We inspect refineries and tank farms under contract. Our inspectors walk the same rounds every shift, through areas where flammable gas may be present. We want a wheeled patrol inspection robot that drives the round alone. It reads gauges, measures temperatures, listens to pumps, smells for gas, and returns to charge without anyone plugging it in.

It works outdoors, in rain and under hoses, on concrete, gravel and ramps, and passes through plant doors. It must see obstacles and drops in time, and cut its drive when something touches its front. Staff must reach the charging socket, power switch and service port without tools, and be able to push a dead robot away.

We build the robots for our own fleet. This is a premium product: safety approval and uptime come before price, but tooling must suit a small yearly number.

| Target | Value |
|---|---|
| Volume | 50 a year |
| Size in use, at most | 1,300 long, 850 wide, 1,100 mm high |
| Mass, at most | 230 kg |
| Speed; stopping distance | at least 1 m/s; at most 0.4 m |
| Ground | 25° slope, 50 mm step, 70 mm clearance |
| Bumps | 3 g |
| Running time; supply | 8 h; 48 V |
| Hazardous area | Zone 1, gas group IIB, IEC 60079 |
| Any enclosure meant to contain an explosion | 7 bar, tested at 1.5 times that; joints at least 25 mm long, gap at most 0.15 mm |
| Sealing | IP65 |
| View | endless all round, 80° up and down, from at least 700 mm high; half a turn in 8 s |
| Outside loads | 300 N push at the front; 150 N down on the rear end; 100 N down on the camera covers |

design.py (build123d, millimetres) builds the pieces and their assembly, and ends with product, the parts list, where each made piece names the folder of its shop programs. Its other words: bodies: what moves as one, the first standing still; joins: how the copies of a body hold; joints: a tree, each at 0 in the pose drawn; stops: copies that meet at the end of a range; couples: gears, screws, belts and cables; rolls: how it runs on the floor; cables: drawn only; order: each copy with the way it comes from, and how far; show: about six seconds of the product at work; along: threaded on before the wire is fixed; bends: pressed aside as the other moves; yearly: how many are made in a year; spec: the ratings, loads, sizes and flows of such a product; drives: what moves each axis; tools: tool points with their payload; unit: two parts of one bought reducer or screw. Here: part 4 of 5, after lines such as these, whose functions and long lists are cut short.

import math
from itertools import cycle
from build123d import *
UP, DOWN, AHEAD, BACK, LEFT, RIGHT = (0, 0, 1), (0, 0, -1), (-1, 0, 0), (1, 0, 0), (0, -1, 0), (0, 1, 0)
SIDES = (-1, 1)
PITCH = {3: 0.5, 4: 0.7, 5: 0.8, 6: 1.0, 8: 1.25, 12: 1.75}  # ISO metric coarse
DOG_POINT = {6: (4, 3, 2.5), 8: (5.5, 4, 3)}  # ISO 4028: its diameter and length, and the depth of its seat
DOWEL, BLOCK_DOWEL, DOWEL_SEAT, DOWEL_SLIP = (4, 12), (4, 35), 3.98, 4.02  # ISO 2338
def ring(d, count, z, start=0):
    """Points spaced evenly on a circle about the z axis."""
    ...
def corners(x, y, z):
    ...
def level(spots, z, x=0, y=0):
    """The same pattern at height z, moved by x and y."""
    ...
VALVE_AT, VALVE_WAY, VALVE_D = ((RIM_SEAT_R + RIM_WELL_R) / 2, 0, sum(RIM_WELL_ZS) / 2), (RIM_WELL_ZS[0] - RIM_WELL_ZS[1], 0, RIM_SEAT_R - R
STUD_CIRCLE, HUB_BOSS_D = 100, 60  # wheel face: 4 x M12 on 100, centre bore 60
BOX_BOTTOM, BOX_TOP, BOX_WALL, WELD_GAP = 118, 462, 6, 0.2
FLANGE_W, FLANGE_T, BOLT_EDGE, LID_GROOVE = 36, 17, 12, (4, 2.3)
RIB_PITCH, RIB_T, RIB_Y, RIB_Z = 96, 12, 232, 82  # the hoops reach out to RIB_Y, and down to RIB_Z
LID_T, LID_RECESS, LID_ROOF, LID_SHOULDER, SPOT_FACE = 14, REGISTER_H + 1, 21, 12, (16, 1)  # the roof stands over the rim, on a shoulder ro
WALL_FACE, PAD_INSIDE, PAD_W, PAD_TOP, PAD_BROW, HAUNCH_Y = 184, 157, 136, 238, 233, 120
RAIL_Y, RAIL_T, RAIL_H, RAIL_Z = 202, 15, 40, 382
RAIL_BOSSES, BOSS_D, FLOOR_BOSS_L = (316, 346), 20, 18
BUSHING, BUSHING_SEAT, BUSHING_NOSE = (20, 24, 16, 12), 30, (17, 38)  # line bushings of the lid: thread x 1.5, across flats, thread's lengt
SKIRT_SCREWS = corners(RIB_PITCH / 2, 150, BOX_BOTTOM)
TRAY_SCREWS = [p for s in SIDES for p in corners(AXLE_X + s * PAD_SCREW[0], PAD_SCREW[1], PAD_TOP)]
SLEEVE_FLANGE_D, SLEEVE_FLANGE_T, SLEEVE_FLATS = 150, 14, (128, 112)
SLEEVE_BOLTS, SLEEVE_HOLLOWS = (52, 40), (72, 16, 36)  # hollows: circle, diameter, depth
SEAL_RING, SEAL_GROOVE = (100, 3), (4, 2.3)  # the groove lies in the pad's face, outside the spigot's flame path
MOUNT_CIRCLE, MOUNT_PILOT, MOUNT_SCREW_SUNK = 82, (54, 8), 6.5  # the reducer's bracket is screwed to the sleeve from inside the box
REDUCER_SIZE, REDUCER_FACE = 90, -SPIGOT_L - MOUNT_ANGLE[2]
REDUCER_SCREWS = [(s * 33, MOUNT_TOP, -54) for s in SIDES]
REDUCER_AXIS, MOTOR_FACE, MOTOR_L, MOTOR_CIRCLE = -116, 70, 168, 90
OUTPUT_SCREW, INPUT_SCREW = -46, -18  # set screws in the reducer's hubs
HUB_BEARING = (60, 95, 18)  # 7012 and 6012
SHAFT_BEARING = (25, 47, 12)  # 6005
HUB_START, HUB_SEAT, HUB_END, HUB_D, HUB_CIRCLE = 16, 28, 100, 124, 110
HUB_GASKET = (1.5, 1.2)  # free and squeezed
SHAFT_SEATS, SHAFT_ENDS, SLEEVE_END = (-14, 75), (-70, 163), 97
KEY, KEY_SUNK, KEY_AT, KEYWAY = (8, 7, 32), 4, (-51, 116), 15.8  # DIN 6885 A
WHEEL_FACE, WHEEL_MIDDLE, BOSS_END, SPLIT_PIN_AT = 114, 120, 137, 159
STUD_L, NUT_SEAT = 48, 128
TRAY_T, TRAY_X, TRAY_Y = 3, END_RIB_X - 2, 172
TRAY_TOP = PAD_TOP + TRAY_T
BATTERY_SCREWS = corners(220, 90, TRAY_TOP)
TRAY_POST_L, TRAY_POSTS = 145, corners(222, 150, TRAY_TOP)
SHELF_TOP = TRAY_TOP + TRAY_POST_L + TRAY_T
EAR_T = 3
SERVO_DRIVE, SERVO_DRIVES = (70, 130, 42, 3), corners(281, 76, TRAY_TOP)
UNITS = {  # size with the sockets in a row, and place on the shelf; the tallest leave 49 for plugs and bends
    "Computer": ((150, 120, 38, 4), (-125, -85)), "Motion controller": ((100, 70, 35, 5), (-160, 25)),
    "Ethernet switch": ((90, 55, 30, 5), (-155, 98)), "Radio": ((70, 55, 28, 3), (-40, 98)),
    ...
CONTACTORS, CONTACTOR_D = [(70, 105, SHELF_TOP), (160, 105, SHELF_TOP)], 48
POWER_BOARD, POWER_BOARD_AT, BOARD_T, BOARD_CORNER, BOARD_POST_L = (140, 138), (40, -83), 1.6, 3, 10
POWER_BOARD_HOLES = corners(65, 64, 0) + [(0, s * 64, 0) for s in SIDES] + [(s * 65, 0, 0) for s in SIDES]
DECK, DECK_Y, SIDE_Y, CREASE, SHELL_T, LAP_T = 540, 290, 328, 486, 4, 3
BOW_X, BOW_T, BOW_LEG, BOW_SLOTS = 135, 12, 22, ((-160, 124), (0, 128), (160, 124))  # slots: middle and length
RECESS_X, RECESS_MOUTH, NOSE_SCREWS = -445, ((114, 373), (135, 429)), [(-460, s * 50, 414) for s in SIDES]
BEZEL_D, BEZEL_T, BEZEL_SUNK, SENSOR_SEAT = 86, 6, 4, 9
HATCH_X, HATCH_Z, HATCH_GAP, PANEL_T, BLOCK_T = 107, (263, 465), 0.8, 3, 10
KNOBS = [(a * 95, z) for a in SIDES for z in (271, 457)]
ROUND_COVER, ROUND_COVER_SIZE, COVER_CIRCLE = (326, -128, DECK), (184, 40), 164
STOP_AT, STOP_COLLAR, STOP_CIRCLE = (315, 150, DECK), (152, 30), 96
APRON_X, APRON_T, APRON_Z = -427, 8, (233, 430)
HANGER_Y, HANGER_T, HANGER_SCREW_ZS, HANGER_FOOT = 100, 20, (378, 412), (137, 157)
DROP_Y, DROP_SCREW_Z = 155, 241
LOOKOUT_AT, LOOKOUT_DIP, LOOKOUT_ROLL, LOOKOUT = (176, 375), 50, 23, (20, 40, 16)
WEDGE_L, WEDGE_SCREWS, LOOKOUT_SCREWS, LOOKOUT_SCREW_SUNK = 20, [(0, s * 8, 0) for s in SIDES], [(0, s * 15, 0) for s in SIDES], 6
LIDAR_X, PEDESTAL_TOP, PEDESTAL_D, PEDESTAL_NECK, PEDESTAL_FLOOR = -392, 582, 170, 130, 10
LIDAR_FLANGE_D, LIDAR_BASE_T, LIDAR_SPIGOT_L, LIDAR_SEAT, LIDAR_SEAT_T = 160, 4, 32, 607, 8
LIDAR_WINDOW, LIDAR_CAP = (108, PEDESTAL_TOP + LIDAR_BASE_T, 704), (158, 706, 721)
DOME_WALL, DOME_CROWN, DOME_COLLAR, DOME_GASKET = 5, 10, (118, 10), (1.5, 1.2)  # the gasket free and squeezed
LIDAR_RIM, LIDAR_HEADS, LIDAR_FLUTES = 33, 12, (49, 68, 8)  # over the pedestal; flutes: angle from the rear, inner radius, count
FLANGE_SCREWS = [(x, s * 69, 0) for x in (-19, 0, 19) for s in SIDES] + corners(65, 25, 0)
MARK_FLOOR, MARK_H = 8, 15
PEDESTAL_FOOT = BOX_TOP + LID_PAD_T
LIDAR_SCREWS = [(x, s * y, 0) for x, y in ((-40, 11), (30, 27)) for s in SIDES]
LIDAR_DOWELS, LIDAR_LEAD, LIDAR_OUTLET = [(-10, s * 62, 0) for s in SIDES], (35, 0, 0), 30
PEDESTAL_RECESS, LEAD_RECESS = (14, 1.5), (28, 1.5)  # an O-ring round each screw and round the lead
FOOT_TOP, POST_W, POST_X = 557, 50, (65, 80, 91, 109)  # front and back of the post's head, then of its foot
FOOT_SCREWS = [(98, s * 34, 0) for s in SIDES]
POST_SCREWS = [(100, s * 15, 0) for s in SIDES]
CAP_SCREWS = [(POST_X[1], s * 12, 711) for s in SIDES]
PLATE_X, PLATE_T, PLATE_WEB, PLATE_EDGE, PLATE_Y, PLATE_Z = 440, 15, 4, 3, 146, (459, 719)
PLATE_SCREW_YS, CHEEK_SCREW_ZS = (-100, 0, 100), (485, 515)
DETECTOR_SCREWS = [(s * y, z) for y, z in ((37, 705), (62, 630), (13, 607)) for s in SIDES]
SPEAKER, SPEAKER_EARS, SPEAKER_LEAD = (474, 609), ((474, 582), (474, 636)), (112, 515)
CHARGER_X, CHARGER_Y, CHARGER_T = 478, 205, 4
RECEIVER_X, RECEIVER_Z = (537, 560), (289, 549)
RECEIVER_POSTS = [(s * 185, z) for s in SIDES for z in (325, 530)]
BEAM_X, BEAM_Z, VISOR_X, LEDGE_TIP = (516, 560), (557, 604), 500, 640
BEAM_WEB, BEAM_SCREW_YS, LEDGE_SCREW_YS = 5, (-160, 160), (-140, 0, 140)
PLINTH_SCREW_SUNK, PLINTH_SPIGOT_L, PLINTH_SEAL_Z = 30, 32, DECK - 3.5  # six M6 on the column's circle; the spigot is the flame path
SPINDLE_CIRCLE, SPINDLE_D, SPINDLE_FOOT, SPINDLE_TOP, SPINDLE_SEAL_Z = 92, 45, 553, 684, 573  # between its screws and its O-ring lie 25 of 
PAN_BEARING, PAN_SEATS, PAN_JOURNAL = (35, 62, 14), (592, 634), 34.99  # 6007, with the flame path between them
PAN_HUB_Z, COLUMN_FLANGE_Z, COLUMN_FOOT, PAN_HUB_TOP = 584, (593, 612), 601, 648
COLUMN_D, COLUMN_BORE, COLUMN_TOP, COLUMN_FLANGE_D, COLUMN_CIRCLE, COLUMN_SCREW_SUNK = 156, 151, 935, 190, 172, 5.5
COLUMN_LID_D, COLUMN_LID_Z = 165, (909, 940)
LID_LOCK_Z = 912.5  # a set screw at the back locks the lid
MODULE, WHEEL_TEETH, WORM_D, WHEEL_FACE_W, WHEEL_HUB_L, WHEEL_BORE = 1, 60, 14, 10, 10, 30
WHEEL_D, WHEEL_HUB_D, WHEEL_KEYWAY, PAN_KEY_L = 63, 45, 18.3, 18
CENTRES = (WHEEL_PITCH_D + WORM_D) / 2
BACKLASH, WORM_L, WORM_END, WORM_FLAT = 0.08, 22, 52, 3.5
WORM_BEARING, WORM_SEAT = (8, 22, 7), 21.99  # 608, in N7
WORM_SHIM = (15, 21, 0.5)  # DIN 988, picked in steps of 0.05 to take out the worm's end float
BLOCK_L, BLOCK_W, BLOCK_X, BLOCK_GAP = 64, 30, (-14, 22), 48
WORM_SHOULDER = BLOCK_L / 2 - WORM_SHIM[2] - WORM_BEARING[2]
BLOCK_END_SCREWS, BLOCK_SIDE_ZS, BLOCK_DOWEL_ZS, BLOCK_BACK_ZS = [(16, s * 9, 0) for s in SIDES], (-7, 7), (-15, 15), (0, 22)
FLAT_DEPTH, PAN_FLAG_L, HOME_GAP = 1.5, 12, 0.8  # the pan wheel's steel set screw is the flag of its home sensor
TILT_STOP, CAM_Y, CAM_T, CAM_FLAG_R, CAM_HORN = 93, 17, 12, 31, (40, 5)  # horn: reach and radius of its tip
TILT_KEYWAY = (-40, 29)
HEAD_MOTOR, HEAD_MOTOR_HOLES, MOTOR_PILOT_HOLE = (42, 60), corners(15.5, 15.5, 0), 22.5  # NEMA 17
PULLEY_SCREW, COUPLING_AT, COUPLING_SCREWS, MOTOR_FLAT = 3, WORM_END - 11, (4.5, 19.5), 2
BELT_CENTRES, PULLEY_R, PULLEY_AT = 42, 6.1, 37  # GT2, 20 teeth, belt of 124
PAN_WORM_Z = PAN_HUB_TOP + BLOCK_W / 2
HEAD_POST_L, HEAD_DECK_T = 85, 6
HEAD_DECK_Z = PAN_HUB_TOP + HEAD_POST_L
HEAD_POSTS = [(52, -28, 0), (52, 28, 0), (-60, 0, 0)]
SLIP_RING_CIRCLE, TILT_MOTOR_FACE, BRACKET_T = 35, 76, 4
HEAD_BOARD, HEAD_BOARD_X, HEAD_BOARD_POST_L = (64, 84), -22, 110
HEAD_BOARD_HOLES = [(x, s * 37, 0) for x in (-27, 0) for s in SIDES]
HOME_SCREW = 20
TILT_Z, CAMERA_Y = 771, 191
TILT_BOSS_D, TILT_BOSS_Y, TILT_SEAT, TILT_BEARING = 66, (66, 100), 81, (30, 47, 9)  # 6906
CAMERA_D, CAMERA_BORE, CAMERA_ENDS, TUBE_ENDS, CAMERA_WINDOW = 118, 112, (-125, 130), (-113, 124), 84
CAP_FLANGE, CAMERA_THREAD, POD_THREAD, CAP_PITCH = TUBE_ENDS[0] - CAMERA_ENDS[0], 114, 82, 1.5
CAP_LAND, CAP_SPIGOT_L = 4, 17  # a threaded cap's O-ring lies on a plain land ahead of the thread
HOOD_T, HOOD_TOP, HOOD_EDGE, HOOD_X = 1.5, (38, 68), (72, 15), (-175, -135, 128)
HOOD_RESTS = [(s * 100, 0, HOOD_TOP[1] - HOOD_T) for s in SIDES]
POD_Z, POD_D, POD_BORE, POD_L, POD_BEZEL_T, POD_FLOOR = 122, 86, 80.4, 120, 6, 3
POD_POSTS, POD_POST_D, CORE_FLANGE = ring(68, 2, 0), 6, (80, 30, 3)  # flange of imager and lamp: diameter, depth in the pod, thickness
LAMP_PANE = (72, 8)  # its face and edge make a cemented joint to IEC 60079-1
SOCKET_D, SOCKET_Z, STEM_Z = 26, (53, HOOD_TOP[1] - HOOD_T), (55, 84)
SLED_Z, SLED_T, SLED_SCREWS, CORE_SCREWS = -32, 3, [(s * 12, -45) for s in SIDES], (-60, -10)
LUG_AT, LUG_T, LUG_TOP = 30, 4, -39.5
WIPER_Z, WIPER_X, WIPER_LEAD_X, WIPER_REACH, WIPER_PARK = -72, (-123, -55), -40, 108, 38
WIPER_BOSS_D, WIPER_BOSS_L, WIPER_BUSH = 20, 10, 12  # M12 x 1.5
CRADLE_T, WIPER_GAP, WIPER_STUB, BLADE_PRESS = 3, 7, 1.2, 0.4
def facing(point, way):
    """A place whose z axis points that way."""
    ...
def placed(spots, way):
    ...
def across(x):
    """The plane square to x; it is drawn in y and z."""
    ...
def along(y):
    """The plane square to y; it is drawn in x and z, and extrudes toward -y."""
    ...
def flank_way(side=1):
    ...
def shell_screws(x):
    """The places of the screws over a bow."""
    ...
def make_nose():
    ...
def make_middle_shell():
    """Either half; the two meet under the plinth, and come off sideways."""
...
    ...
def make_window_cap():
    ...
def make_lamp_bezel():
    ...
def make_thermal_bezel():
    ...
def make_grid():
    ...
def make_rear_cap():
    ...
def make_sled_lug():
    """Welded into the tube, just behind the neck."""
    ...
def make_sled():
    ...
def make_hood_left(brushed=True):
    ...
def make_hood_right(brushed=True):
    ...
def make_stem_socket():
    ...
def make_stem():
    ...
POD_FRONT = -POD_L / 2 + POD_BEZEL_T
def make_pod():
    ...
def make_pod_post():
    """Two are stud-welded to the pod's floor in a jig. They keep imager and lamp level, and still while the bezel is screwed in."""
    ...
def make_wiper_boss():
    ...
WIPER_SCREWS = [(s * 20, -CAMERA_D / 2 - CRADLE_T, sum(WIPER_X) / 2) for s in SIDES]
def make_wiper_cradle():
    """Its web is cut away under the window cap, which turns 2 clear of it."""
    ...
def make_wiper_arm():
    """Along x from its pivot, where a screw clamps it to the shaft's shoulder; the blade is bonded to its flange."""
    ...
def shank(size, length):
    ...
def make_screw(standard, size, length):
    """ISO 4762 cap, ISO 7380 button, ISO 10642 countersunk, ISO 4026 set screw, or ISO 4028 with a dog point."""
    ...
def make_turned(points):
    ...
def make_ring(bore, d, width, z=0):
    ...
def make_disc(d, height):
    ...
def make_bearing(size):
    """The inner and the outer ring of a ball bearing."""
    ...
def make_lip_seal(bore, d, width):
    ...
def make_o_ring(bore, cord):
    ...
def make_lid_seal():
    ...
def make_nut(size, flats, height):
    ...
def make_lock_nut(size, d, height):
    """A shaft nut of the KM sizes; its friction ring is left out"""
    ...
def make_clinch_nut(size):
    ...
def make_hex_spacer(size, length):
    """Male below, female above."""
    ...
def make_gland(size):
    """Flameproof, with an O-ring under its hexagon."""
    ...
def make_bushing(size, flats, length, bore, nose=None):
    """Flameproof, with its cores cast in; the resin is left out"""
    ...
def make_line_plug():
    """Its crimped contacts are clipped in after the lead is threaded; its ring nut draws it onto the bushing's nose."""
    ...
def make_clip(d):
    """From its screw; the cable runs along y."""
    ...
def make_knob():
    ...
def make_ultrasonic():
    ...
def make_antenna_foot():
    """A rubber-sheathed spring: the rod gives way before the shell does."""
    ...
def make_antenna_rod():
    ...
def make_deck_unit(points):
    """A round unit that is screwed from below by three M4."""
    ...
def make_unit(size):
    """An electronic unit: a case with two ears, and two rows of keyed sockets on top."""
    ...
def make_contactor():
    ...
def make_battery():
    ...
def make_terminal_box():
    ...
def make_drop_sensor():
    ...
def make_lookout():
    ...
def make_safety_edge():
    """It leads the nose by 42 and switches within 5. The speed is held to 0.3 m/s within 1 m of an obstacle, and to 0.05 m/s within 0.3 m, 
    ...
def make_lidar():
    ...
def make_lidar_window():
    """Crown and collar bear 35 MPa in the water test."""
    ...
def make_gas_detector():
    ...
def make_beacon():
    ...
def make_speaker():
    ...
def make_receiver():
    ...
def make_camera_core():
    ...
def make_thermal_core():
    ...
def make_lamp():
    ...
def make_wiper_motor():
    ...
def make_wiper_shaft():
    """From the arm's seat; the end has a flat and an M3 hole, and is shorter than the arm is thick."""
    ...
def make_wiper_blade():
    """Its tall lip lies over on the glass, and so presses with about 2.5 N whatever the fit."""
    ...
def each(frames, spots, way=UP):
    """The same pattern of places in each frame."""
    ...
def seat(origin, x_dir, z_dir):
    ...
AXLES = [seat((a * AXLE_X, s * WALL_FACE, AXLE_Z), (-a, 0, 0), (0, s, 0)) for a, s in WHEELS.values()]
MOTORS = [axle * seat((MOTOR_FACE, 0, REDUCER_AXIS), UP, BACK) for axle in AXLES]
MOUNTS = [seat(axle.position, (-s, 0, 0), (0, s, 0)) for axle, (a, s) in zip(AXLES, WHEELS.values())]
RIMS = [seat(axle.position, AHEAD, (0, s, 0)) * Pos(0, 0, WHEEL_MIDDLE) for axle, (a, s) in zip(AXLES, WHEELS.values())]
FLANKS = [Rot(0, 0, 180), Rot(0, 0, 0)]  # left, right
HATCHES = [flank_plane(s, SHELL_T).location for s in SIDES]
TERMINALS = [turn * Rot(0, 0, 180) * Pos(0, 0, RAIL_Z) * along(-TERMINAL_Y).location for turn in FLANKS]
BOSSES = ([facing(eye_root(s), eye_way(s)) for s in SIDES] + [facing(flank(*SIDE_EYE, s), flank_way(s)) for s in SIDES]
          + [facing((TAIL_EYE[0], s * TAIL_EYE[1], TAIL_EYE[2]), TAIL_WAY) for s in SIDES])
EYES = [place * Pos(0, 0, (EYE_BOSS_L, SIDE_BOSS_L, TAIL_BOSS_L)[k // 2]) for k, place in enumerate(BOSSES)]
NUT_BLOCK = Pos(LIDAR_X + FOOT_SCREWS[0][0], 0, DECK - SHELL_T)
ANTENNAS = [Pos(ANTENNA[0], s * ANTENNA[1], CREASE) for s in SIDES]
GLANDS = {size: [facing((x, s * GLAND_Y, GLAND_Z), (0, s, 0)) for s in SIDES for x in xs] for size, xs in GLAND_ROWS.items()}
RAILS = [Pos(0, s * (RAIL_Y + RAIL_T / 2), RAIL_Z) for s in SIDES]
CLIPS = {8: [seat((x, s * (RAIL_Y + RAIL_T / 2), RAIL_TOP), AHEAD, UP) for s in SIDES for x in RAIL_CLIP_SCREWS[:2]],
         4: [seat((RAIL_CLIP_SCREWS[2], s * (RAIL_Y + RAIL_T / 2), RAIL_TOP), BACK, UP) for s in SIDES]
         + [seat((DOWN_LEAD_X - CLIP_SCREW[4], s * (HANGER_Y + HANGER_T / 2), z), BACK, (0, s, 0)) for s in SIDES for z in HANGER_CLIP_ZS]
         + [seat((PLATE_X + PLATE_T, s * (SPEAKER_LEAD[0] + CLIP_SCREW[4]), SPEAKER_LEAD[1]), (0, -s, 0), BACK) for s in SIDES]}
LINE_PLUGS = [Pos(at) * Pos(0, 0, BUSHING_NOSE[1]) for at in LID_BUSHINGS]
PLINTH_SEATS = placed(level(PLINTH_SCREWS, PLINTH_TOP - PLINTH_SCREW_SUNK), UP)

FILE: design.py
SHELL_SCREWS = [hole for way in (UP, flank_way(-1), flank_way(1)) for x in (-BOW_X, BOW_X) for hole in shell_screws(x) if Vector(hole[1]) == Vector(way)]
DROPS = [Pos(0, s * DROP_Y, DROP_SCREW_Z) * across(APRON_X + APRON_T).location for s in SIDES]
WEDGES = [seat((APRON_X, s * LOOKOUT_AT[0], LOOKOUT_AT[1]), DOWN, AHEAD) * Rot(0, 0, -s * LOOKOUT_ROLL) for s in SIDES]
LOOKOUTS = [wedge * WEDGE_FACE for wedge in WEDGES]
SPEAKERS = [seat((SPEAKER[0], s * PLATE_Y, SPEAKER[1]), BACK, (0, -s, 0)) for s in SIDES]
LIDAR = Pos(LIDAR_X, 0, 0)
BEACON = Pos(PLATE_X + PLATE_T + 35, -98, 668)
WORM_BLOCKS = [seat((0, CENTRES, PAN_WORM_Z), RIGHT, AHEAD), Pos(CENTRES, 0, TILT_Z)]  # pan, tilt
WORM_WHEELS = [seat((0, 0, PAN_WORM_Z), RIGHT, UP), seat((0, 0, TILT_Z), BACK, LEFT)]
HEAD_MOTORS = [WORM_BLOCKS[0] * Pos(0, -BELT_CENTRES, BLOCK_L / 2), WORM_BLOCKS[1] * seat((0, 0, TILT_MOTOR_FACE), BACK, DOWN)]
COUPLING = WORM_BLOCKS[1] * Pos(0, 0, COUPLING_AT)
HEAD_DECK_TOP = HEAD_DECK_Z + HEAD_DECK_T
HOMES = [Pos(0, -PAN_HOME_R, PAN_HUB_TOP) * Rot(0, 0, 180), Pos(0, TILT_HOME_Y, HEAD_DECK_TOP)]
TILT_ENDS = [seat((0, 0, TILT_Z), DOWN, (0, s, 0)) for s in SIDES]
CAMERAS = [seat((0, s * CAMERA_Y, TILT_Z), RIGHT, BACK) for s in SIDES]
STEMS = [Pos(0, s * CAMERA_Y, TILT_Z) for s in SIDES]
POD_FRONTS = [camera * Pos(0, POD_Z, -POD_L / 2) for camera in CAMERAS]
WIPER_LEAD = Pos(WIPER_LEAD_X, CAMERA_Y, TILT_Z - CAMERA_D / 2 - 1)
WIPER_SEAT = CAMERA_ENDS[0] - WIPER_GAP
WIPER = CAMERAS[1] * Pos(0, WIPER_Z, WIPER_SEAT) * Rot(0, 0, 90 - WIPER_PARK)

# Screws and nuts carry a locking patch; the lid's are A4-80, and bear 16 kN each in the water test.
# Wheel studs, set screws and stems are set in anaerobic sealant, which locks and seals them; the large threads are greased.
SCREWS = {  # standard, size, length
    "Sleeve screw": ("ISO4762", 8, 30), "Reducer screw": ("ISO4762", 8, 25), "Servo screw": ("ISO4762", 5, 20), "Hub screw": ("ISO4762", 6, 20), "Reducer set screw": ("ISO4026", 5, 6),
    "Bracket screw": ("ISO4762", 6, 16), "Wedge screw": ("ISO4762", 4, 16), "Look-ahead sensor screw": ("ISO4762", 3, 16),
    "Tray screw": ("ISO4762", 6, 12), "Battery screw": ("ISO4762", 6, 12), "Shelf screw": ("ISO4762", 6, 12), "Unit screw": ("ISO4762", 4, 8), "Board screw": ("ISO4762", 3, 6),
    "Lid screw": ("ISO4762", 8, 30), "Bow screw": ("ISO4762", 6, 16), "Clip screw": ("ISO4762", 4, 8), "Rail screw": ("ISO4762", 8, 30), "Apron screw": ("ISO4762", 6, 20), "Bumper screw": ("ISO7380", 6, 16),
    "Terminal box screw": ("ISO4762", 5, 16), "Drop sensor screw": ("ISO4762", 4, 10), "Shell screw": ("ISO10642", 6, 20), "Nose screw": ("ISO7380", 4, 40),
    "Skirt screw": ("ISO7380", 6, 16), "Cover screw": ("ISO4762", 4, 12), "Stop button screw": ("ISO4762", 4, 16),
    "Pedestal screw": ("ISO4762", 6, 20), "Lidar flange screw": ("ISO4762", 5, 25), "Lidar screw": ("ISO4762", 4, 16), "Post screw": ("ISO4762", 5, 20),
    "Foot screw": ("ISO7380", 5, 30), "Lidar cap screw": ("ISO7380", 4, 25), "Plate screw": ("ISO4762", 6, 25), "Detector screw": ("ISO7380", 5, 22), "Cheek screw": ("ISO4762", 4, 10),
    "Speaker screw": ("ISO4762", 3, 5), "Charger screw": ("ISO4762", 6, 16), "Beam screw": ("ISO7380", 5, 10), "Receiver screw": ("ISO4762", 6, 20),
    "Plinth screw": ("ISO4762", 6, 25), "Spindle screw": ("ISO4762", 6, 20), "Column screw": ("ISO4762", 5, 12), "Wheel set screw": ("ISO4026", 6, PAN_FLAG_L), "Tilt set screw": ("ISO4028", 6, 10),
    "Block screw": ("ISO4762", 4, 40), "Worm cap screw": ("ISO4762", 4, 12), "Head motor screw": ("ISO4762", 3, 8), "Head deck screw": ("ISO4762", 6, 16), "Slip ring screw": ("ISO4762", 3, 8),
    "Home sensor screw": ("ISO4762", 3, 14), "Neck set screw": ("ISO4028", 8, 12), "Sled screw": ("ISO4762", 4, 8),
    "Pod screw": ("ISO4762", 3, 8), "Wiper screw": ("ISO4762", 3, 6), "Shaft set screw": ("ISO4026", 3, 5), "Lid set screw": ("ISO4026", 3, 4)}


def screws(name, places, washer=0):
    screw = make_screw(*SCREWS[name])
    return [place * Pos(0, 0, washer) * screw for place in places]


def dog_screws(name):
    """Down into their seats in the tilt shaft."""
    _, size, length = SCREWS[name]
    return screws(name, placed([(0, y, TILT_Z + WHEEL_BORE / 2 - DOG_POINT[size][2] + length) for y in DOG_SEATS[size]], UP))


def copies(piece, frames, z=0):
    return [frame * Pos(0, 0, z) * piece for frame in frames]


if __name__ == "__main__":
    shaft_inner, shaft_outer = make_bearing(SHAFT_BEARING)
    hub_inner, hub_outer = make_bearing(HUB_BEARING)
    pan_inner, pan_outer = make_bearing(PAN_BEARING)
    tilt_inner, tilt_outer = make_bearing(TILT_BEARING)
    worm_inner, worm_outer = make_bearing(WORM_BEARING)
    shaft_seats = each(AXLES, [(0, 0, SHAFT_SEATS[0] - SHAFT_BEARING[2]), (0, 0, SHAFT_SEATS[1])])
    pan_seats = placed([(0, 0, z) for z in PAN_SEATS], UP)
    worm_seats = each(WORM_BLOCKS, [(0, 0, WORM_SHIM[2] - BLOCK_L / 2), (0, 0, WORM_SHOULDER)])
    shelf_units = {name: Pos(*at, SHELF_TOP) * make_unit(size) for name, (size, at) in UNITS.items()}
    head_board_z = HEAD_DECK_TOP + HEAD_BOARD_POST_L
    assembly = Compound(children=[
        Location() * make_box(),  # Box-1
        # wheel drives
        *copies(make_axle_sleeve(), AXLES),  # Axle sleeve
        *copies(make_o_ring(*SEAL_RING), AXLES, -SEAL_GROOVE[1] / 2),  # Sleeve O-ring
        *screws("Sleeve screw", each(AXLES, corners(*SLEEVE_BOLTS, SLEEVE_FLANGE_T))),  # Sleeve screw
        *copies(make_drive_shaft(), AXLES),  # Drive shaft
        *copies(shaft_inner, shaft_seats),  # Shaft bearing inner ring
        *copies(shaft_outer, shaft_seats),  # Shaft bearing outer ring
        *copies(make_key(), [axle * Pos(SHAFT_BEARING[0] / 2 - KEY_SUNK, 0, z) for axle in AXLES for z in KEY_AT]),  # Key
        *copies(make_reducer_bracket(), MOUNTS),  # Reducer bracket
        *screws("Bracket screw", each(MOUNTS, ring(MOUNT_CIRCLE, 4, REDUCER_FACE + MOUNT_SCREW_SUNK, 45), DOWN)),  # Bracket screw
        *copies(make_reducer_case(), AXLES),  # Reducer case
        *copies(make_reducer_output(), AXLES),  # Reducer output
        *copies(make_reducer_input(), MOTORS),  # Reducer input
        *screws("Reducer screw", each(MOUNTS, REDUCER_SCREWS, RIGHT)),  # Reducer screw
        *copies(make_servo_stator(), MOTORS),  # Servo stator
        *copies(make_servo_rotor(), MOTORS),  # Servo rotor
        *screws("Servo screw", each(MOTORS, ring(MOTOR_CIRCLE, 4, 10, 45))),  # Servo screw
        *screws("Reducer set screw", [facing((axle * Pos(0, 0, OUTPUT_SCREW)).position + Vector(0, 0, SHAFT_BEARING[0] / 2 + 6), UP) for axle in AXLES] + each(MOTORS, [(-15.5, 0, INPUT_SCREW)], AHEAD)),  # Reducer set screw
        *copies(make_wheel_hub(), AXLES),  # Wheel hub
        *copies(make_lip_seal(70, 90, 8), AXLES, HUB_START),  # Hub seal
        *copies(hub_inner, AXLES, HUB_SEAT),  # Thrust bearing inner ring
        *copies(hub_outer, AXLES, HUB_SEAT),  # Thrust bearing outer ring
        *copies(make_inner_spacer(), AXLES, HUB_SEAT + HUB_BEARING[2]),  # Inner spacer
        *copies(make_outer_spacer(), each(AXLES, [(0, 0, HUB_SEAT + HUB_BEARING[2]), (0, 0, LOCK_NUT_AT)])),  # Outer spacer
        *copies(hub_inner, AXLES, OUTER_SEAT),  # Hub bearing inner ring
        *copies(hub_outer, AXLES, OUTER_SEAT),  # Hub bearing outer ring
        *copies(make_lock_nut(60, 80, 11), AXLES, LOCK_NUT_AT),  # Hub lock nut
        *copies(make_lip_seal(32, 47, 7), AXLES, SLEEVE_END - 7),  # Shaft seal
        *copies(make_seal_sleeve(), AXLES, SHAFT_SEATS[1] + SHAFT_BEARING[2]),  # Seal sleeve
        *copies(make_o_ring(25, 2), AXLES, SHAFT_SEATS[1] + SHAFT_BEARING[2] + 1.35),  # Shaft O-ring
        *copies(make_hub_gasket(), AXLES, HUB_END - HUB_GASKET[1] / 2),  # Hub gasket
        *copies(make_drive_flange(), AXLES),  # Drive flange
        *screws("Hub screw", each(AXLES, ring(HUB_CIRCLE, 6, WHEEL_FACE - 6.5))),  # Hub screw
        *copies(make_turned([(0, 0), (5.4, 0), (6, -0.6), *shank(12, STUD_L)[1:]]), each(AXLES, ring(STUD_CIRCLE, 4, HUB_END + STUD_L, 45))),  # Wheel stud
        *copies(make_ring(21, 37, 3), AXLES, BOSS_END),  # Axle washer
        *copies(make_castle_nut(), AXLES, BOSS_END + 3),  # Castle nut
        *copies(make_split_pin(), each(AXLES, [(0, 0, SPLIT_PIN_AT)], BACK)),  # Split pin
        *copies(make_rim(), RIMS),  # Rim
        *copies(make_tyre(), RIMS),  # Tyre
        *copies(make_tyre_valve(), each(RIMS, [VALVE_AT], VALVE_WAY)),  # Tyre valve
        *copies(make_ring(13, 24, 2.5), each(AXLES, ring(STUD_CIRCLE, 4, NUT_SEAT, 45))),  # Wheel washer
        *copies(make_nut(12, 18, 10.8), each(AXLES, ring(STUD_CIRCLE, 4, NUT_SEAT + 2.5, 45))),  # Wheel nut
        # inside the box
        Pos(0, 0, PAD_TOP) * make_battery_tray(),  # Battery tray-1
        *screws("Tray screw", placed(level(TRAY_SCREWS, TRAY_TOP), UP)),  # Tray screw
        *copies(make_clinch_nut(6), placed(level(BATTERY_SCREWS + TRAY_POSTS, PAD_TOP), DOWN) + placed([(CHARGER_X, y, z) for y, z in RECEIVER_POSTS], AHEAD)),  # Clinch nut
        *copies(make_clinch_nut(4), placed(level(SERVO_DRIVE_SCREWS, PAD_TOP) + level(SHELF_SCREWS, SHELF_TOP - TRAY_T), DOWN)),  # Unit nut
        Pos(0, 0, TRAY_TOP) * make_battery(),  # Battery-1
        *screws("Battery screw", placed(level(BATTERY_SCREWS, TRAY_TOP + 4), UP)),  # Battery screw
        *copies(make_unit(SERVO_DRIVE), placed(SERVO_DRIVES, UP)),  # Servo drive
        *copies(make_hex_spacer(6, TRAY_POST_L), placed(TRAY_POSTS, UP)),  # Tray post
        Pos(0, 0, SHELF_TOP - TRAY_T) * make_shelf(),  # Shelf-1
        *screws("Shelf screw", placed(level(TRAY_POSTS, SHELF_TOP), UP)),  # Shelf screw
        shelf_units["Computer"],  # Computer-1
        shelf_units["Motion controller"],  # Motion controller-1
        shelf_units["Ethernet switch"],  # Ethernet switch-1
        shelf_units["Radio"],  # Radio-1
        shelf_units["Inertial unit"],  # Inertial unit-1
        shelf_units["Barrier block"],  # Barrier block-1
        shelf_units["Converter 24 V"],  # Converter 24 V-1
        shelf_units["Converter 12 V"],  # Converter 12 V-1
        shelf_units["Main fuse"],  # Main fuse-1
        shelf_units["Braking resistor"],  # Braking resistor-1
        shelf_units["Amplifier"],  # Amplifier-1
        shelf_units["Reserve battery"],  # Reserve battery-1
        *copies(make_contactor(), placed(CONTACTORS, UP)),  # Contactor
        *screws("Unit screw", [Pos(0, 0, EAR_T) * p for p in placed(SERVO_DRIVE_SCREWS + SHELF_SCREWS, UP)]),  # Unit screw
        *copies(make_hex_spacer(3, BOARD_POST_L), placed(level(POWER_BOARD_HOLES, SHELF_TOP, *POWER_BOARD_AT), UP)),  # Board post
        Pos(*POWER_BOARD_AT, SHELF_TOP + BOARD_POST_L) * make_distribution_board(),  # Distribution board-1
        *screws("Board screw", placed(level(POWER_BOARD_HOLES, SHELF_TOP + BOARD_POST_L + BOARD_T, *POWER_BOARD_AT) + level(HEAD_BOARD_HOLES, head_board_z + BOARD_T, HEAD_BOARD_X), UP)),  # Board screw
        *copies(make_gland(12), GLANDS[12]),  # Gland
        *copies(make_gland(16), GLANDS[16]),  # Large gland
        Pos(0, 0, BOX_TOP - LID_GROOVE[1] / 2) * make_lid_seal(),  # Lid seal-1
        Pos(0, 0, BOX_TOP) * make_lid(),  # Lid-1
        *screws("Lid screw", placed(LID_BOLTS, UP)),  # Lid screw
        *copies(make_bushing(*BUSHING, BUSHING_NOSE), placed(LID_BUSHINGS, UP)),  # Line bushing
        *copies(make_line_plug(), LINE_PLUGS),  # Line plug
        *copies(make_disc(*DOWEL), placed(level(LIDAR_DOWELS, PEDESTAL_FOOT, LIDAR_X), UP), -DOWEL[1] / 2 - 0.5),  # Dowel
        # frame
        *copies(make_bow(), [across(a * BOW_X).location for a in SIDES]),  # Bow
        *screws("Bow screw", placed(level(BOW_SCREWS, BOX_TOP + BOW_SCREW_SUNK), DOWN)),  # Bow screw
        *copies(make_front_rail(), RAILS),  # Front rail
        *copies(make_rear_rail(), RAILS),  # Rear rail
        *screws("Rail screw", [facing((a * x, s * (RAIL_Y + RAIL_T), RAIL_Z), (0, s, 0)) for s in SIDES for a in SIDES for x in RAIL_BOSSES]),  # Rail screw
        *copies(make_clip(8), CLIPS[8]),  # Large cable clamp
        *copies(make_clip(4), CLIPS[4]),  # Cable clamp
        *screws("Clip screw", CLIPS[8] + CLIPS[4], 1),  # Clip screw
        *copies(make_terminal_box(), TERMINALS),  # Terminal box
        *screws("Terminal box screw", each(TERMINALS, [(s * RIB_PITCH, 0, 4) for s in SIDES])),  # Terminal box screw
        across(APRON_X).location * make_apron(),  # Apron-1
        *screws("Apron screw", placed([(APRON_X, y, z) for y, z in RAIL_END_SCREWS + [(s * HANGER_Y, z) for s in SIDES for z in HANGER_SCREW_ZS]], AHEAD)),  # Apron screw
        *copies(make_hanger(), [along(s * HANGER_Y).location for s in SIDES]),  # Hanger
        Location() * make_bumper(),  # Bumper-1
        *screws("Bumper screw", placed(BUMPER_SCREWS, UP)),  # Bumper screw
        along(0).location * make_safety_edge(),  # Safety edge-1
        *copies(make_drop_sensor(), DROPS),  # Drop sensor
        *screws("Drop sensor screw", each(DROPS, [(s * 20, 0, 3) for s in SIDES])),  # Drop sensor screw
        *copies(make_sensor_wedge(), WEDGES),  # Sensor wedge
        *screws("Wedge screw", each(WEDGES, level(WEDGE_SCREWS, -APRON_T), DOWN)),  # Wedge screw
        *copies(make_lookout(), LOOKOUTS),  # Look-ahead sensor
        *screws("Look-ahead sensor screw", each(LOOKOUTS, level(LOOKOUT_SCREWS, LOOKOUT[2] - LOOKOUT_SCREW_SUNK))),  # Look-ahead sensor screw
        # shell
        *copies(make_middle_shell(), FLANKS),  # Middle shell
        *copies(make_lap(), FLANKS),  # Lap
        *copies(make_mirrored_lap(), FLANKS),  # Mirrored lap
        *copies(make_hatch_frame(), HATCHES),  # Hatch frame
        Location() * make_nose(),  # Nose-1
        Location() * make_recess(),  # Recess-1
        NUT_BLOCK * make_nut_block(),  # Nut block-1
        Location() * make_tail(),  # Tail-1
        *screws("Shell screw", [facing(*hole) for hole in SHELL_SCREWS]),  # Shell screw
        across(NOSE_SCREWS[0][0]).location * make_nose_plate(),  # Nose plate-1
        *screws("Nose screw", placed(NOSE_SCREWS, AHEAD)),  # Nose screw
        *copies(make_skirt(), FLANKS),  # Skirt
        *screws("Skirt screw", placed(level(SKIRT_SCREWS, BOX_BOTTOM - PANEL_T), DOWN)),  # Skirt screw
        *copies(make_hatch(), HATCHES),  # Hatch
        *copies(make_knob(), each(HATCHES, level(KNOBS, SHELL_T))),  # Knob
        *copies(make_ring(5, 6, 8, -8), each(HATCHES, level(KNOBS, 0)) + each([LIDAR], level(FOOT_SCREWS, DECK - SHELL_T))),  # Insert M5
        *copies(make_eye_boss(), BOSSES[:2]),  # Eye boss
        *copies(make_side_boss(), BOSSES[2:4]),  # Side boss
        *copies(make_tail_boss(), BOSSES[4:]),  # Tail boss
        *copies(make_bezel(), EYES, -BEZEL_SUNK),  # Bezel
        *copies(make_ultrasonic(), EYES, 2 - BEZEL_SUNK),  # Ultrasonic sensor
        *copies(make_nut(30, 36, 5), EYES, -SENSOR_SEAT - 5),  # Sensor nut
        *copies(make_antenna_foot(), ANTENNAS),  # Antenna foot
        *copies(make_antenna_rod(), ANTENNAS),  # Antenna rod
        *copies(make_ring(17, 30, 3), ANTENNAS, -SHELL_T - 3),  # Antenna washer
        *copies(make_nut(16, 24, 8), ANTENNAS, -SHELL_T - 11),  # Antenna nut
        Pos(ROUND_COVER) * make_round_cover(),  # Round cover-1
        *copies(make_ring(4, 5, 8, -8), each([Pos(ROUND_COVER)], ring(COVER_CIRCLE, 3, 0), DOWN)),  # Insert M4
        Pos(ROUND_COVER) * make_deck_unit([(0, 0), (62, 0), (62, 16), (45, 30, 10), (0, 30)]),  # Satellite antenna-1
        *screws("Cover screw", each([Pos(ROUND_COVER)], ring(COVER_CIRCLE, 3, -SHELL_T) + ring(STOP_CIRCLE, 3, -SHELL_T), DOWN)),  # Cover screw
        Pos(STOP_AT) * make_stop_collar(),  # Stop collar-1
        Pos(STOP_AT) * Pos(0, 0, 3) * make_deck_unit([(0, 0), (65.5, 0), (65.5, 28, 2), (57, 28), (57, 22), (0, 22)]),  # Stop button body-1
        Pos(STOP_AT) * Pos(0, 0, 25) * make_turned([(0, 0), (20, 0), (20, 5), (55, 5), (55, 16, 5), (0, 19)]),  # Stop button-1
        *screws("Stop button screw", each([Pos(STOP_AT)], ring(STOP_CIRCLE, 3, -SHELL_T), DOWN)),  # Stop button screw
        # lidar
        LIDAR * Pos(0, 0, PEDESTAL_FOOT) * make_lidar_pedestal(),  # Lidar pedestal-1
        *copies(make_o_ring(10, 2), each([LIDAR], level(LIDAR_SCREWS, PEDESTAL_FOOT)), PEDESTAL_RECESS[1] / 2),  # Pedestal O-ring
        LIDAR * Pos(LIDAR_LEAD[0], 0, PEDESTAL_FOOT + LEAD_RECESS[1] / 2) * make_o_ring(24, 2),  # Lead O-ring-1
        *screws("Pedestal screw", each([LIDAR], level(LIDAR_SCREWS, PEDESTAL_FOOT + PEDESTAL_FLOOR))),  # Pedestal screw
        LIDAR * Pos(0, 0, PEDESTAL_TOP) * make_lidar_base(),  # Lidar base-1
        LIDAR * Pos(0, 0, PEDESTAL_TOP) * make_lidar_flange(),  # Lidar flange-1
        LIDAR * Pos(0, 0, PEDESTAL_TOP + MARK_FLOOR) * make_lidar_mark(),  # Lidar mark-1
        LIDAR * Pos(0, 0, PEDESTAL_TOP - 4) * make_o_ring(118, 2),  # Lidar O-ring-1
        *screws("Lidar flange screw", each([LIDAR], level(FLANGE_SCREWS, PEDESTAL_TOP + LIDAR_HEADS))),  # Lidar flange screw
        LIDAR * Pos(0, 0, LIDAR_SEAT) * make_lidar(),  # Lidar-1
        *screws("Lidar screw", each([LIDAR], ring(60, 3, LIDAR_SEAT - LIDAR_SEAT_T, 60), DOWN)),  # Lidar screw
        LIDAR * Pos(0, 0, LIDAR_WINDOW[1]) * make_lidar_window(),  # Lidar window-1
        LIDAR * Pos(0, 0, LIDAR_WINDOW[1] + DOME_COLLAR[1] + DOME_GASKET[1] / 2) * make_dome_gasket(),  # Dome gasket-1
        LIDAR * Pos(0, 0, DECK) * make_post_foot(),  # Post foot-1
        *screws("Foot screw", each([LIDAR], level(FOOT_SCREWS, FOOT_TOP))),  # Foot screw
        LIDAR * along(0).location * make_lidar_post(),  # Lidar post-1
        *screws("Post screw", each([LIDAR], level(POST_SCREWS, DECK + 7), DOWN)),  # Post screw
        LIDAR * Pos(0, 0, LIDAR_CAP[1]) * make_lidar_cap(),  # Lidar cap-1
        LIDAR * Pos(0, 0, LIDAR_WINDOW[2] - 0.5) * make_disc(80, 3),  # Lidar pad-1
        *screws("Lidar cap screw", each([LIDAR], CAP_SCREWS, BACK)),  # Lidar cap screw

        # rear
        across(PLATE_X).location * make_instrument_plate(),  # Instrument plate-1
        *screws("Plate screw", placed([(PLATE_X + PLATE_T, y, BOX_TOP + LID_T / 2) for y in PLATE_SCREW_YS], BACK)),  # Plate screw
        across(PLATE_X + PLATE_T).location * make_gas_detector(),  # Gas detector-1
        BEACON * make_beacon(),  # Beacon-1
        BEACON * make_turned([(0, 56), (29, 56), (29, 63, 2), (25, 64), (22, 83, 17), (0, 83)]),  # Beacon lens-1
        *screws("Detector screw", placed([(PLATE_X, y, z) for y, z in DETECTOR_SCREWS], AHEAD)),  # Detector screw
        *copies(make_cheek(), [along(-PLATE_Y).location, along(PLATE_Y + PANEL_T).location]),  # Cheek
        *screws("Cheek screw", [facing((PLATE_X + PLATE_T / 2, s * (PLATE_Y + PANEL_T), z), (0, s, 0)) for s in SIDES for z in CHEEK_SCREW_ZS]),  # Cheek screw
        *copies(make_speaker(), SPEAKERS),  # Speaker
        *screws("Speaker screw", each(SPEAKERS, [(0, z - SPEAKER[1], 2) for x, z in SPEAKER_EARS])),  # Speaker screw
        Location() * make_charger_plate(),  # Charger plate-1
        *screws("Charger screw", placed([(CHARGER_X + CHARGER_T, y, z) for y, z in RAIL_END_SCREWS], BACK)),  # Charger screw
        seat((BEAM_X[0], 0, sum(BEAM_Z) / 2), LEFT, AHEAD) * make_guard_beam(),  # Guard beam-1
        across(VISOR_X).location * make_visor(),  # Visor-1
        *screws("Beam screw", placed([(sum(BEAM_X) / 2, y, BEAM_Z[0] - CHARGER_T) for y in BEAM_SCREW_YS], DOWN)),  # Beam screw
        Pos(BEAM_X[1], 0, 0) * along(0).location * make_ledge(),  # Ledge-1
        *copies(make_turned([(0, 3.1), (2.6, 3.1), (4, 1.8), (4, 0), (2.1, 0), (2.1, -18.6), (0.4, -22), (0, -22)]), placed([(BEAM_X[1] - BEAM_WEB, y, sum(BEAM_Z) / 2) for y in LEDGE_SCREW_YS], AHEAD)),  # Ledge screw
        *copies(make_hex_spacer(6, RECEIVER_X[0] - CHARGER_X - CHARGER_T), placed([(CHARGER_X + CHARGER_T, y, z) for y, z in RECEIVER_POSTS], BACK)),  # Receiver post
        across(RECEIVER_X[0]).location * make_receiver(),  # Charging receiver-1
        *screws("Receiver screw", placed([(RECEIVER_X[1] - 15, y, z) for y, z in RECEIVER_POSTS], BACK)),  # Receiver screw
        # pan axis
        Pos(0, 0, DECK) * make_plinth(),  # Plinth-1
        Pos(0, 0, PLINTH_SEAL_Z) * make_o_ring(148, 2),  # Plinth O-ring-1
        *screws("Plinth screw", PLINTH_SEATS),  # Plinth screw
        Pos(0, 0, SPINDLE_FOOT) * make_spindle(),  # Spindle-1
        Pos(0, 0, SPINDLE_SEAL_Z) * make_o_ring(41, 2),  # Spindle O-ring-1
        *screws("Spindle screw", placed(ring(SPINDLE_CIRCLE, 4, SPINDLE_FOOT, 45), DOWN)),  # Spindle screw
        Pos(0, 0, PAN_HUB_Z) * make_pan_hub(),  # Pan hub-1
        *copies(pan_inner, pan_seats),  # Pan bearing inner ring
        *copies(pan_outer, pan_seats),  # Pan bearing outer ring
        Pos(0, 0, PAN_HUB_Z) * make_lip_seal(45, 62, 7),  # Pan seal-1
        Pos(0, 0, COLUMN_FOOT + 5) * make_o_ring(145, 3),  # Column O-ring-1
        Pos(0, 0, WHEEL_TOP) * make_lock_nut(30, 45, 7),  # Spindle nut-1
        Pos(0, 0, COLUMN_FOOT) * make_column(),  # Column-1
        Pos(0, 0, COLUMN_FLANGE_Z[0]) * make_column_flange(),  # Column flange-1
        *screws("Column screw", placed(ring(COLUMN_CIRCLE, 6, COLUMN_FLANGE_Z[1] - COLUMN_SCREW_SUNK), UP)),  # Column screw
        Pos(0, 0, COLUMN_LID_Z[0]) * make_column_lid(),  # Column lid-1
        *screws("Lid set screw", placed([(COLUMN_D / 2 + 4, 0, LID_LOCK_Z)], BACK)),  # Lid set screw
        Pos(0, 0, LID_THREAD[0] - 2) * make_o_ring(152, 2),  # Lid O-ring-1
        # worm drives: pan, then tilt
        *copies(make_worm_wheel(), WORM_WHEELS),  # Worm wheel
        *screws("Wheel set screw", each(WORM_WHEELS[:1], [(0, PAN_HOME_R - HOME_GAP, -(WHEEL_FACE_W + WHEEL_HUB_L) / 2)], RIGHT)),  # Wheel set screw
        Pos(0, 0, PAN_KEY_Z) * WHEEL_KEY * make_key(PAN_KEY_L),  # Pan key-1
        TILT_ENDS[0] * Pos(0, 0, KEY[2] / 2 - TILT_KEYWAY[1]) * WHEEL_KEY * make_key(),  # Key-9
        WORM_WHEELS[1] * Pos(0, 0, -CAM_Y - CAM_T) * make_tilt_cam(),  # Tilt cam-1
        *dog_screws("Tilt set screw"),  # Tilt set screw
        *copies(make_worm(), WORM_BLOCKS),  # Worm
        *copies(make_worm_block(), WORM_BLOCKS),  # Worm block
        *copies(worm_inner, worm_seats),  # Worm bearing inner ring
        *copies(worm_outer, worm_seats),  # Worm bearing outer ring
        *copies(make_ring(*WORM_SHIM), each(WORM_BLOCKS, [(0, 0, -BLOCK_L / 2), (0, 0, BLOCK_L / 2 - WORM_SHIM[2])])),  # Worm shim
        *copies(make_worm_cap(), [WORM_BLOCKS[0] * Pos(0, 0, -BLOCK_L / 2 - 3), WORM_BLOCKS[1] * Pos(0, 0, BLOCK_L / 2)]),  # Worm cap
        *screws("Worm cap screw", each(WORM_BLOCKS[:1], level(BLOCK_END_SCREWS, -BLOCK_L / 2 - 3), DOWN) + each(WORM_BLOCKS[:1], level(BLOCK_END_SCREWS, BLOCK_L / 2 + 4))
                + each(WORM_BLOCKS[1:], level(BLOCK_END_SCREWS, BLOCK_L / 2 + 3)) + each(WORM_BLOCKS[1:], level(BLOCK_END_SCREWS, -BLOCK_L / 2 - HEAD_DECK_T), DOWN)
                + each(WORM_BLOCKS[1:], [(BLOCK_X[1] + 4, 0, z) for z in BLOCK_BACK_ZS], BACK)),  # Worm cap screw
        *copies(make_disc(*BLOCK_DOWEL), placed(level(PAN_BLOCK_DOWELS, PAN_HUB_TOP), UP), -DOWEL[1] / 2),  # Block dowel
        *screws("Block screw", placed(level(PAN_BLOCK_SCREWS, PAN_HUB_TOP + BLOCK_W), UP)),  # Block screw
        WORM_BLOCKS[0] * Pos(0, 0, BLOCK_L / 2) * make_pan_motor_plate(),  # Pan motor plate-1
        WORM_BLOCKS[1] * seat((BLOCK_X[1] + BRACKET_T, 0, TILT_MOTOR_FACE), AHEAD, DOWN) * make_tilt_motor_bracket(),  # Tilt motor bracket-1
        *copies(make_head_stator(), HEAD_MOTORS),  # Head motor stator
        *copies(make_head_rotor(), HEAD_MOTORS),  # Head motor rotor
        *screws("Head motor screw", each(HEAD_MOTORS, level(HEAD_MOTOR_HOLES, 4))),  # Head motor screw
        WORM_BLOCKS[0] * Pos(0, 0, PULLEY_AT) * make_pulley(8),  # Worm pulley-1
        WORM_BLOCKS[0] * Pos(0, -BELT_CENTRES, PULLEY_AT) * make_pulley(5),  # Motor pulley-1
        WORM_BLOCKS[0] * Pos(0, -BELT_CENTRES / 2, PULLEY_AT + 7) * make_belt(),  # Belt-1
        COUPLING * make_coupling(),  # Coupling-1
        *screws("Shaft set screw", each(WORM_BLOCKS[:1], [(flat + 5, y, PULLEY_AT + PULLEY_SCREW) for flat, y in ((WORM_FLAT, 0), (MOTOR_FLAT, -BELT_CENTRES))], BACK)
                + each([COUPLING], [(flat + 5, 0, z) for flat, z in zip((WORM_FLAT, MOTOR_FLAT), COUPLING_SCREWS)], BACK)),  # Shaft set screw
        *copies(make_home_sensor(), HOMES),  # Home sensor
        *screws("Home sensor screw", each(HOMES, [(0, HOME_SCREW, 8)])),  # Home sensor screw
        *copies(make_hex_spacer(6, HEAD_POST_L), placed(level(HEAD_POSTS, PAN_HUB_TOP), UP)),  # Head post
        Pos(0, 0, HEAD_DECK_Z) * make_head_deck(),  # Head deck-1
        *screws("Head deck screw", placed(level(HEAD_POSTS, HEAD_DECK_TOP), UP)),  # Head deck screw
        Pos(0, 0, HEAD_DECK_Z) * make_slip_ring_body(),  # Slip ring body-1
        Pos(0, 0, HEAD_DECK_Z) * make_slip_ring_rotor(),  # Slip ring core-1
        *screws("Slip ring screw", placed(ring(SLIP_RING_CIRCLE, 3, HEAD_DECK_Z - 3, 60), DOWN)),  # Slip ring screw
        Pos(0, 0, SPINDLE_TOP - 13) * make_ring(11, 17, 12),  # Slip ring sleeve-1
        *copies(make_hex_spacer(3, HEAD_BOARD_POST_L), placed(level(HEAD_BOARD_HOLES, HEAD_DECK_TOP, HEAD_BOARD_X), UP)),  # Head board post
        Pos(HEAD_BOARD_X, 0, head_board_z) * make_head_board(),  # Head board-1
        # tilt axis and cameras
        *copies(make_tilt_boss(), TILT_ENDS),  # Tilt boss
        TILT_ENDS[0] * make_tilt_shaft(),  # Tilt shaft-1
        *copies(make_ring(13, CABLE_WINDOW_D - 0.1, 7), placed([(0, s * CABLE_WINDOW, TILT_Z + 8) for s in SIDES], UP)),  # Shaft bush
        *copies(tilt_inner, TILT_ENDS, TILT_SEAT),  # Tilt bearing inner ring
        *copies(tilt_outer, TILT_ENDS, TILT_SEAT),  # Tilt bearing outer ring
        *copies(make_lip_seal(35, 47, 7), TILT_ENDS, TILT_BOSS_Y[1] - 8),  # Tilt seal
        *copies(make_neck(), TILT_ENDS),  # Neck
        *dog_screws("Neck set screw"),  # Neck set screw
        CAMERAS[0] * make_camera_tube_left(),  # Camera tube left-1
        CAMERAS[1] * make_camera_tube_right(),  # Camera tube right-1
        *copies(make_window_cap(), CAMERAS, CAMERA_ENDS[0]),  # Window cap
        CAMERAS[0] * Pos(0, 0, CAMERA_ENDS[0] + 4) * make_disc(96, 8),  # Camera window-1
        CAMERAS[1] * Pos(0, 0, CAMERA_ENDS[0]) * make_turned([(0, 0), (41.8, 0), (41.8, 4), (48, 4, 0.6), (48, 12), (0, 12)]),  # Wiped window-1
        *copies(make_o_ring(110, 2), CAMERAS, TUBE_ENDS[0] + 1.5),  # Window cap O-ring
        *copies(make_rear_cap(), CAMERAS, TUBE_ENDS[1]),  # Rear cap
        *copies(make_o_ring(110, 2), CAMERAS, TUBE_ENDS[1] - 1.5),  # Rear cap O-ring
        *copies(make_sled_lug(), CAMERAS, LUG_AT),  # Sled lug
        *copies(make_sled(), CAMERAS),  # Sled
        *screws("Sled screw", each(CAMERAS, level(SLED_SCREWS, LUG_AT + LUG_T + SLED_T)) + each(CAMERAS, [(0, SLED_Z - SLED_T, z) for z in CORE_SCREWS], LEFT)),  # Sled screw
        *copies(make_camera_core(), CAMERAS),  # Zoom camera
        CAMERAS[0] * make_hood_left(),  # Hood left-1
        CAMERAS[1] * make_hood_right(),  # Hood right-1
        *copies(make_ring(0, 20, 8, -8), each(STEMS, HOOD_RESTS)),  # Hood rest
        *copies(make_stem_socket(), STEMS),  # Stem socket
        *copies(make_stem(), STEMS),  # Stem
        *copies(make_nut(20, 30, 10), STEMS, HOOD_TOP[1]),  # Stem nut
        *copies(make_pod(), POD_FRONTS, POD_L / 2),  # Pod
        *copies(make_pod_post(), each(POD_FRONTS, POD_POSTS), sum(CORE_FLANGE[1:])),  # Pod post
        *screws("Pod screw", each(POD_FRONTS, level(POD_POSTS, CORE_FLANGE[1]), DOWN)),  # Pod screw
        *copies(make_o_ring(78, 2), POD_FRONTS, POD_BEZEL_T + 1.5),  # Pod O-ring
        POD_FRONTS[0] * make_thermal_bezel(),  # Thermal bezel-1
        POD_FRONTS[0] * Pos(0, 0, 1.5) * make_grid(),  # Grid-1
        POD_FRONTS[0] * Pos(0, 0, 2.5) * make_disc(58, 7.5),  # Germanium window-1
        POD_FRONTS[0] * Pos(0, 0, CORE_FLANGE[1]) * make_thermal_core(),  # Thermal imager-1
        POD_FRONTS[1] * make_lamp_bezel(),  # Lamp bezel-1
        POD_FRONTS[1] * Pos(0, 0, 3) * make_disc(*LAMP_PANE),  # Lamp window-1
        POD_FRONTS[1] * Pos(0, 0, CORE_FLANGE[1]) * make_lamp(),  # Lamp-1
        CAMERAS[1] * make_wiper_cradle(),  # Wiper cradle-1
        WIPER_LEAD * Pos(0, 0, WIPER_BOSS_L) * make_wiper_boss(),  # Wiper boss-1
        WIPER_LEAD * make_bushing(WIPER_BUSH, 15, WIPER_BOSS_L, 3),  # Wiper bush-1
        CAMERAS[1] * make_wiper_motor(),  # Wiper motor-1
        WIPER * make_wiper_shaft(),  # Wiper shaft-1
        WIPER * make_wiper_arm(),  # Wiper arm-1
        WIPER * make_wiper_blade(),  # Wiper blade-1
        WIPER * Pos(0, 0, -2) * make_ring(3.2, 7, 0.5),  # Wiper washer-1
        *screws("Wiper screw", each(CAMERAS[1:], [(x, y - 3, z) for x, y, z in WIPER_SCREWS], LEFT) + each([WIPER], [(0, 0, -2)], DOWN)),  # Wiper screw
    ])

# ---------------------------------------------------------------- product

BLUE, BLACK, POLISHED = "#6fc0e8 paint", "black paint", "chrome"
ALU, ALU_HARD, ALU_SHEET, ALU_CAST, STAINLESS = "aluminium 6061-T6", "aluminium 7075-T6", "aluminium 5052-H32", "aluminium A356", "stainless steel 304"


def thread(male, d, start, end, pitch=None):
    return {"male": male, "d": d, "pitch": pitch or PITCH[d], "from": list(start), "to": list(end)}


def axial(male, d, pitch, z0, z1):
    return [thread(male, d, (0, 0, z0), (0, 0, z1), pitch)]


def tapped(spots, way, d, depth):
    return [thread(False, d, p, Vector(p) - Vector(way) * depth) for p in spots]


def hex_spacer(size, length):
    return bought(f"hex spacer M{size} x {length}, male and female", "nickel", "brass C360" if size == 3 else "free-cutting steel 11SMnPb30",
                  threads=axial(True, size, PITCH[size], 0, -size - 2) + axial(False, size, PITCH[size], length, length - min(3 * size, length - 2)))


def bought(name, finish=None, material=None, grams=None, **more):
    return {"bought": name, **{k: v for k, v in (("finish", finish), ("material", material), ("grams", grams)) if v}, **more}


def bearing(title, name, grams=None):
    return {f"{title} {part} ring": bought(name, "steel", grams=grams and round(grams * share)) for part, share in (("inner", 0.4), ("outer", 0.6))}


MADE = {  # material, finish
    "Box": (ALU_CAST, BLACK), "Lid": (ALU_CAST, BLACK), "Bow": (ALU_SHEET, "aluminium"), "Front rail": (ALU, BLACK), "Rear rail": (ALU, BLACK), "Apron": (ALU_SHEET, BLUE), "Hanger": (ALU_SHEET, BLACK),
    "Bumper": (ALU_SHEET, BLACK), "Battery tray": (ALU_SHEET, "aluminium"), "Shelf": (ALU_SHEET, "aluminium"), "Distribution board": ("FR4", "green"), "Head board": ("FR4", "green"),
    "Axle sleeve": (ALU_HARD, "aluminium"), "Drive shaft": ("alloy steel 42CrMo4", "zinc steel"), "Wheel hub": (ALU, BLACK), "Inner spacer": (ALU, "aluminium"),
    "Outer spacer": (ALU, "aluminium"), "Seal sleeve": (STAINLESS, "stainless steel"), "Drive flange": (ALU_HARD, BLACK), "Hub gasket": ("rubber NBR", "black rubber"),
    **dict.fromkeys(("Nose", "Middle shell", "Tail", "Hatch frame", "Eye boss", "Side boss", "Tail boss"), ("ABS", BLUE)), **dict.fromkeys(("Lap", "Mirrored lap", "Nut block"), ("ABS", "dark grey plastic")),
    "Recess": ("PA12", BLUE), "Round cover": ("PA12", BLUE), "Stop collar": ("PA12", BLUE), "Bezel": (ALU, "white paint"), "Hatch": (ALU_SHEET, BLUE), "Skirt": (ALU_SHEET, BLUE), "Nose plate": (ALU_SHEET, "#8fa0ad paint"),
    "Lidar pedestal": (ALU, BLUE), "Lidar flange": (ALU, "white paint"), "Lidar mark": (ALU, "white paint"), "Lidar cap": (ALU, BLUE), "Lidar post": (ALU, BLUE), "Post foot": (ALU, BLUE),
    "Instrument plate": (ALU, BLUE), "Cheek": (ALU_SHEET, BLUE), "Charger plate": (ALU_SHEET, BLUE), "Guard beam": (ALU, BLUE), "Visor": (ALU_SHEET, BLUE), "Ledge": ("HDPE", "#2a2a2a plastic"),
    "Plinth": (ALU, BLUE), "Spindle": (STAINLESS, "stainless steel"), "Pan hub": (ALU, "aluminium"), "Column": (STAINLESS, POLISHED), "Column flange": (STAINLESS, POLISHED), "Column lid": (STAINLESS, POLISHED),
    "Worm": ("alloy steel 42CrMo4", "steel"), "Tilt cam": ("mild steel S235", "zinc steel"), "Worm block": (ALU, "aluminium"), "Worm cap": (ALU_SHEET, "aluminium"), "Pan motor plate": (ALU_SHEET, "aluminium"),
    "Tilt motor bracket": (ALU, "aluminium"), "Head deck": (ALU_SHEET, "aluminium"), "Tilt boss": (STAINLESS, POLISHED), "Tilt shaft": (STAINLESS, "stainless steel"), "Neck": (STAINLESS, POLISHED),
    "Camera tube left": (STAINLESS, POLISHED), "Camera tube right": (STAINLESS, POLISHED), "Window cap": (STAINLESS, POLISHED), "Rear cap": (ALU, "aluminium"), "Sled": (ALU_SHEET, "aluminium"),
    "Hood left": (STAINLESS, POLISHED), "Hood right": (STAINLESS, POLISHED), "Stem socket": (STAINLESS, POLISHED), "Stem": (STAINLESS, POLISHED), "Pod": (STAINLESS, POLISHED),
    "Thermal bezel": (STAINLESS, POLISHED), "Lamp bezel": (STAINLESS, POLISHED), "Grid": (STAINLESS, POLISHED), "Wiper cradle": (STAINLESS, POLISHED), "Wiper arm": (STAINLESS, POLISHED),
    "Wiper boss": (STAINLESS, POLISHED), "Sled lug": (STAINLESS, "stainless steel"), "Pod post": (STAINLESS, "stainless steel"),
    "Reducer bracket": (ALU, "aluminium"), "Lidar base": (ALU, "white paint"), "Dome gasket": ("rubber NBR", "black rubber"), "Sensor wedge": (ALU, BLACK)}

FINE_THREADS = {  # cut on the lathe, or tapped
    "Axle sleeve": axial(True, 60, 2, LOCK_NUT_AT + 2, SLEEVE_END), "Drive shaft": axial(True, 20, 1.5, BOSS_END + 2, SHAFT_ENDS[1]),
    "Spindle": axial(True, 30, 1.5, WHEEL_TOP + 2 - SPINDLE_FOOT, WHEEL_TOP + 11 - SPINDLE_FOOT),
    "Column": axial(True, COLUMN_D, 2, LID_THREAD[0] - COLUMN_FOOT, LID_THREAD[1] - COLUMN_FOOT), "Column lid": axial(False, COLUMN_D, 2, *(z - COLUMN_LID_Z[0] for z in LID_THREAD)),
    **dict.fromkeys(("Camera tube left", "Camera tube right"),
                    [t for end, s in zip(TUBE_ENDS, SIDES) for t in axial(False, CAMERA_THREAD, CAP_PITCH, end - s * CAP_LAND, end - s * (CAP_SPIGOT_L + 1))]),
    "Window cap": axial(True, CAMERA_THREAD, CAP_PITCH, CAP_FLANGE + 3, CAP_FLANGE + CAP_SPIGOT_L), "Rear cap": axial(True, CAMERA_THREAD, CAP_PITCH, -3, -CAP_SPIGOT_L),
    "Pod": axial(False, POD_THREAD, CAP_PITCH, POD_FRONT + CAP_LAND, POD_FRONT + CAP_SPIGOT_L + 1),
    **dict.fromkeys(("Thermal bezel", "Lamp bezel"), axial(True, POD_THREAD, CAP_PITCH, POD_BEZEL_T + 3, POD_BEZEL_T + CAP_SPIGOT_L)),
    "Stem socket": axial(False, 20, 1.5, *SOCKET_Z), "Stem": axial(True, 20, 1.5, STEM_Z[0], STEM_Z[1] - 8)}

REDUCER = "right-angle planetary reducer, size 90, 50:1, hollow keyed output 25"
SERVO = "servo motor 80 frame, 48 V 600 W, 1.9 N m, 3000 rpm, with 2500 line encoder and spring-applied brake of 3 N m, 48 V 7 W"
HEAD_SERVO = "integrated servo motor NEMA 17, 48 V 40 W, 0.4 N m, with encoder and driver"
SLIP_RING = "capsule slip ring 22 mm, 18 ways with Ethernet, 5 A a way"
WIPER_MOTOR = "flameproof wiper gear motor 48 V 3 W, swinging through 80 degrees, with run input and parking switch"
WHEEL = "tubeless antistatic pneumatic tyre 352 x 122, 2.5 bar, on an 8 inch pressed steel rim with valve"
ANTENNA_UNIT = "flameproof glass-fibre antenna with spring foot, M16"
STOP_BUTTON = "flameproof latching emergency stop palm button, three NC contacts"
DETECTOR = "flameproof gas detector 24 V with beacon"
BLACK_SCREWS = ("Shell screw", "Detector screw", "Hub screw", "Sleeve screw", "Wheel set screw")

BOUGHT = {
    **{name: bought(f"{standard} M{size}x{length}", "blackened steel" if name in BLACK_SCREWS else "stainless steel") for name, (standard, size, length) in SCREWS.items()},
    **{name: bought(f"set screw with dog point, ISO 4028 M{size} x {length}", "stainless steel", STAINLESS, threads=axial(True, size, PITCH[size], 0, DOG_POINT[size][1] - length))
       for name, (standard, size, length) in SCREWS.items() if standard == "ISO4028"},
    **bearing("Shaft bearing", "BEARING 6005"), **bearing("Worm bearing", "BEARING 608"), **bearing("Thrust bearing", "angular contact ball bearing 7012, 60 x 95 x 18", 420),
    **bearing("Hub bearing", "ball bearing 6012, 60 x 95 x 18", 410), **bearing("Pan bearing", "ball bearing 6007, 35 x 62 x 14", 155), **bearing("Tilt bearing", "ball bearing 6906, 30 x 47 x 9", 50),
    **{name: bought(f"ORING {size}", "black rubber", "rubber NBR") for name, size in (("Sleeve O-ring", "{}x{}".format(*SEAL_RING)), ("Column O-ring", "145x3"), ("Lid O-ring", "152x2"),
                                                                                    ("Window cap O-ring", "110x2"), ("Rear cap O-ring", "110x2"), ("Pod O-ring", "78x2"),
                                                                                    ("Shaft O-ring", "25x2"), ("Plinth O-ring", "148x2"), ("Spindle O-ring", "41x2"),
                                                                                    ("Pedestal O-ring", "10x2"), ("Lead O-ring", "24x2"), ("Lidar O-ring", "118x2"))},
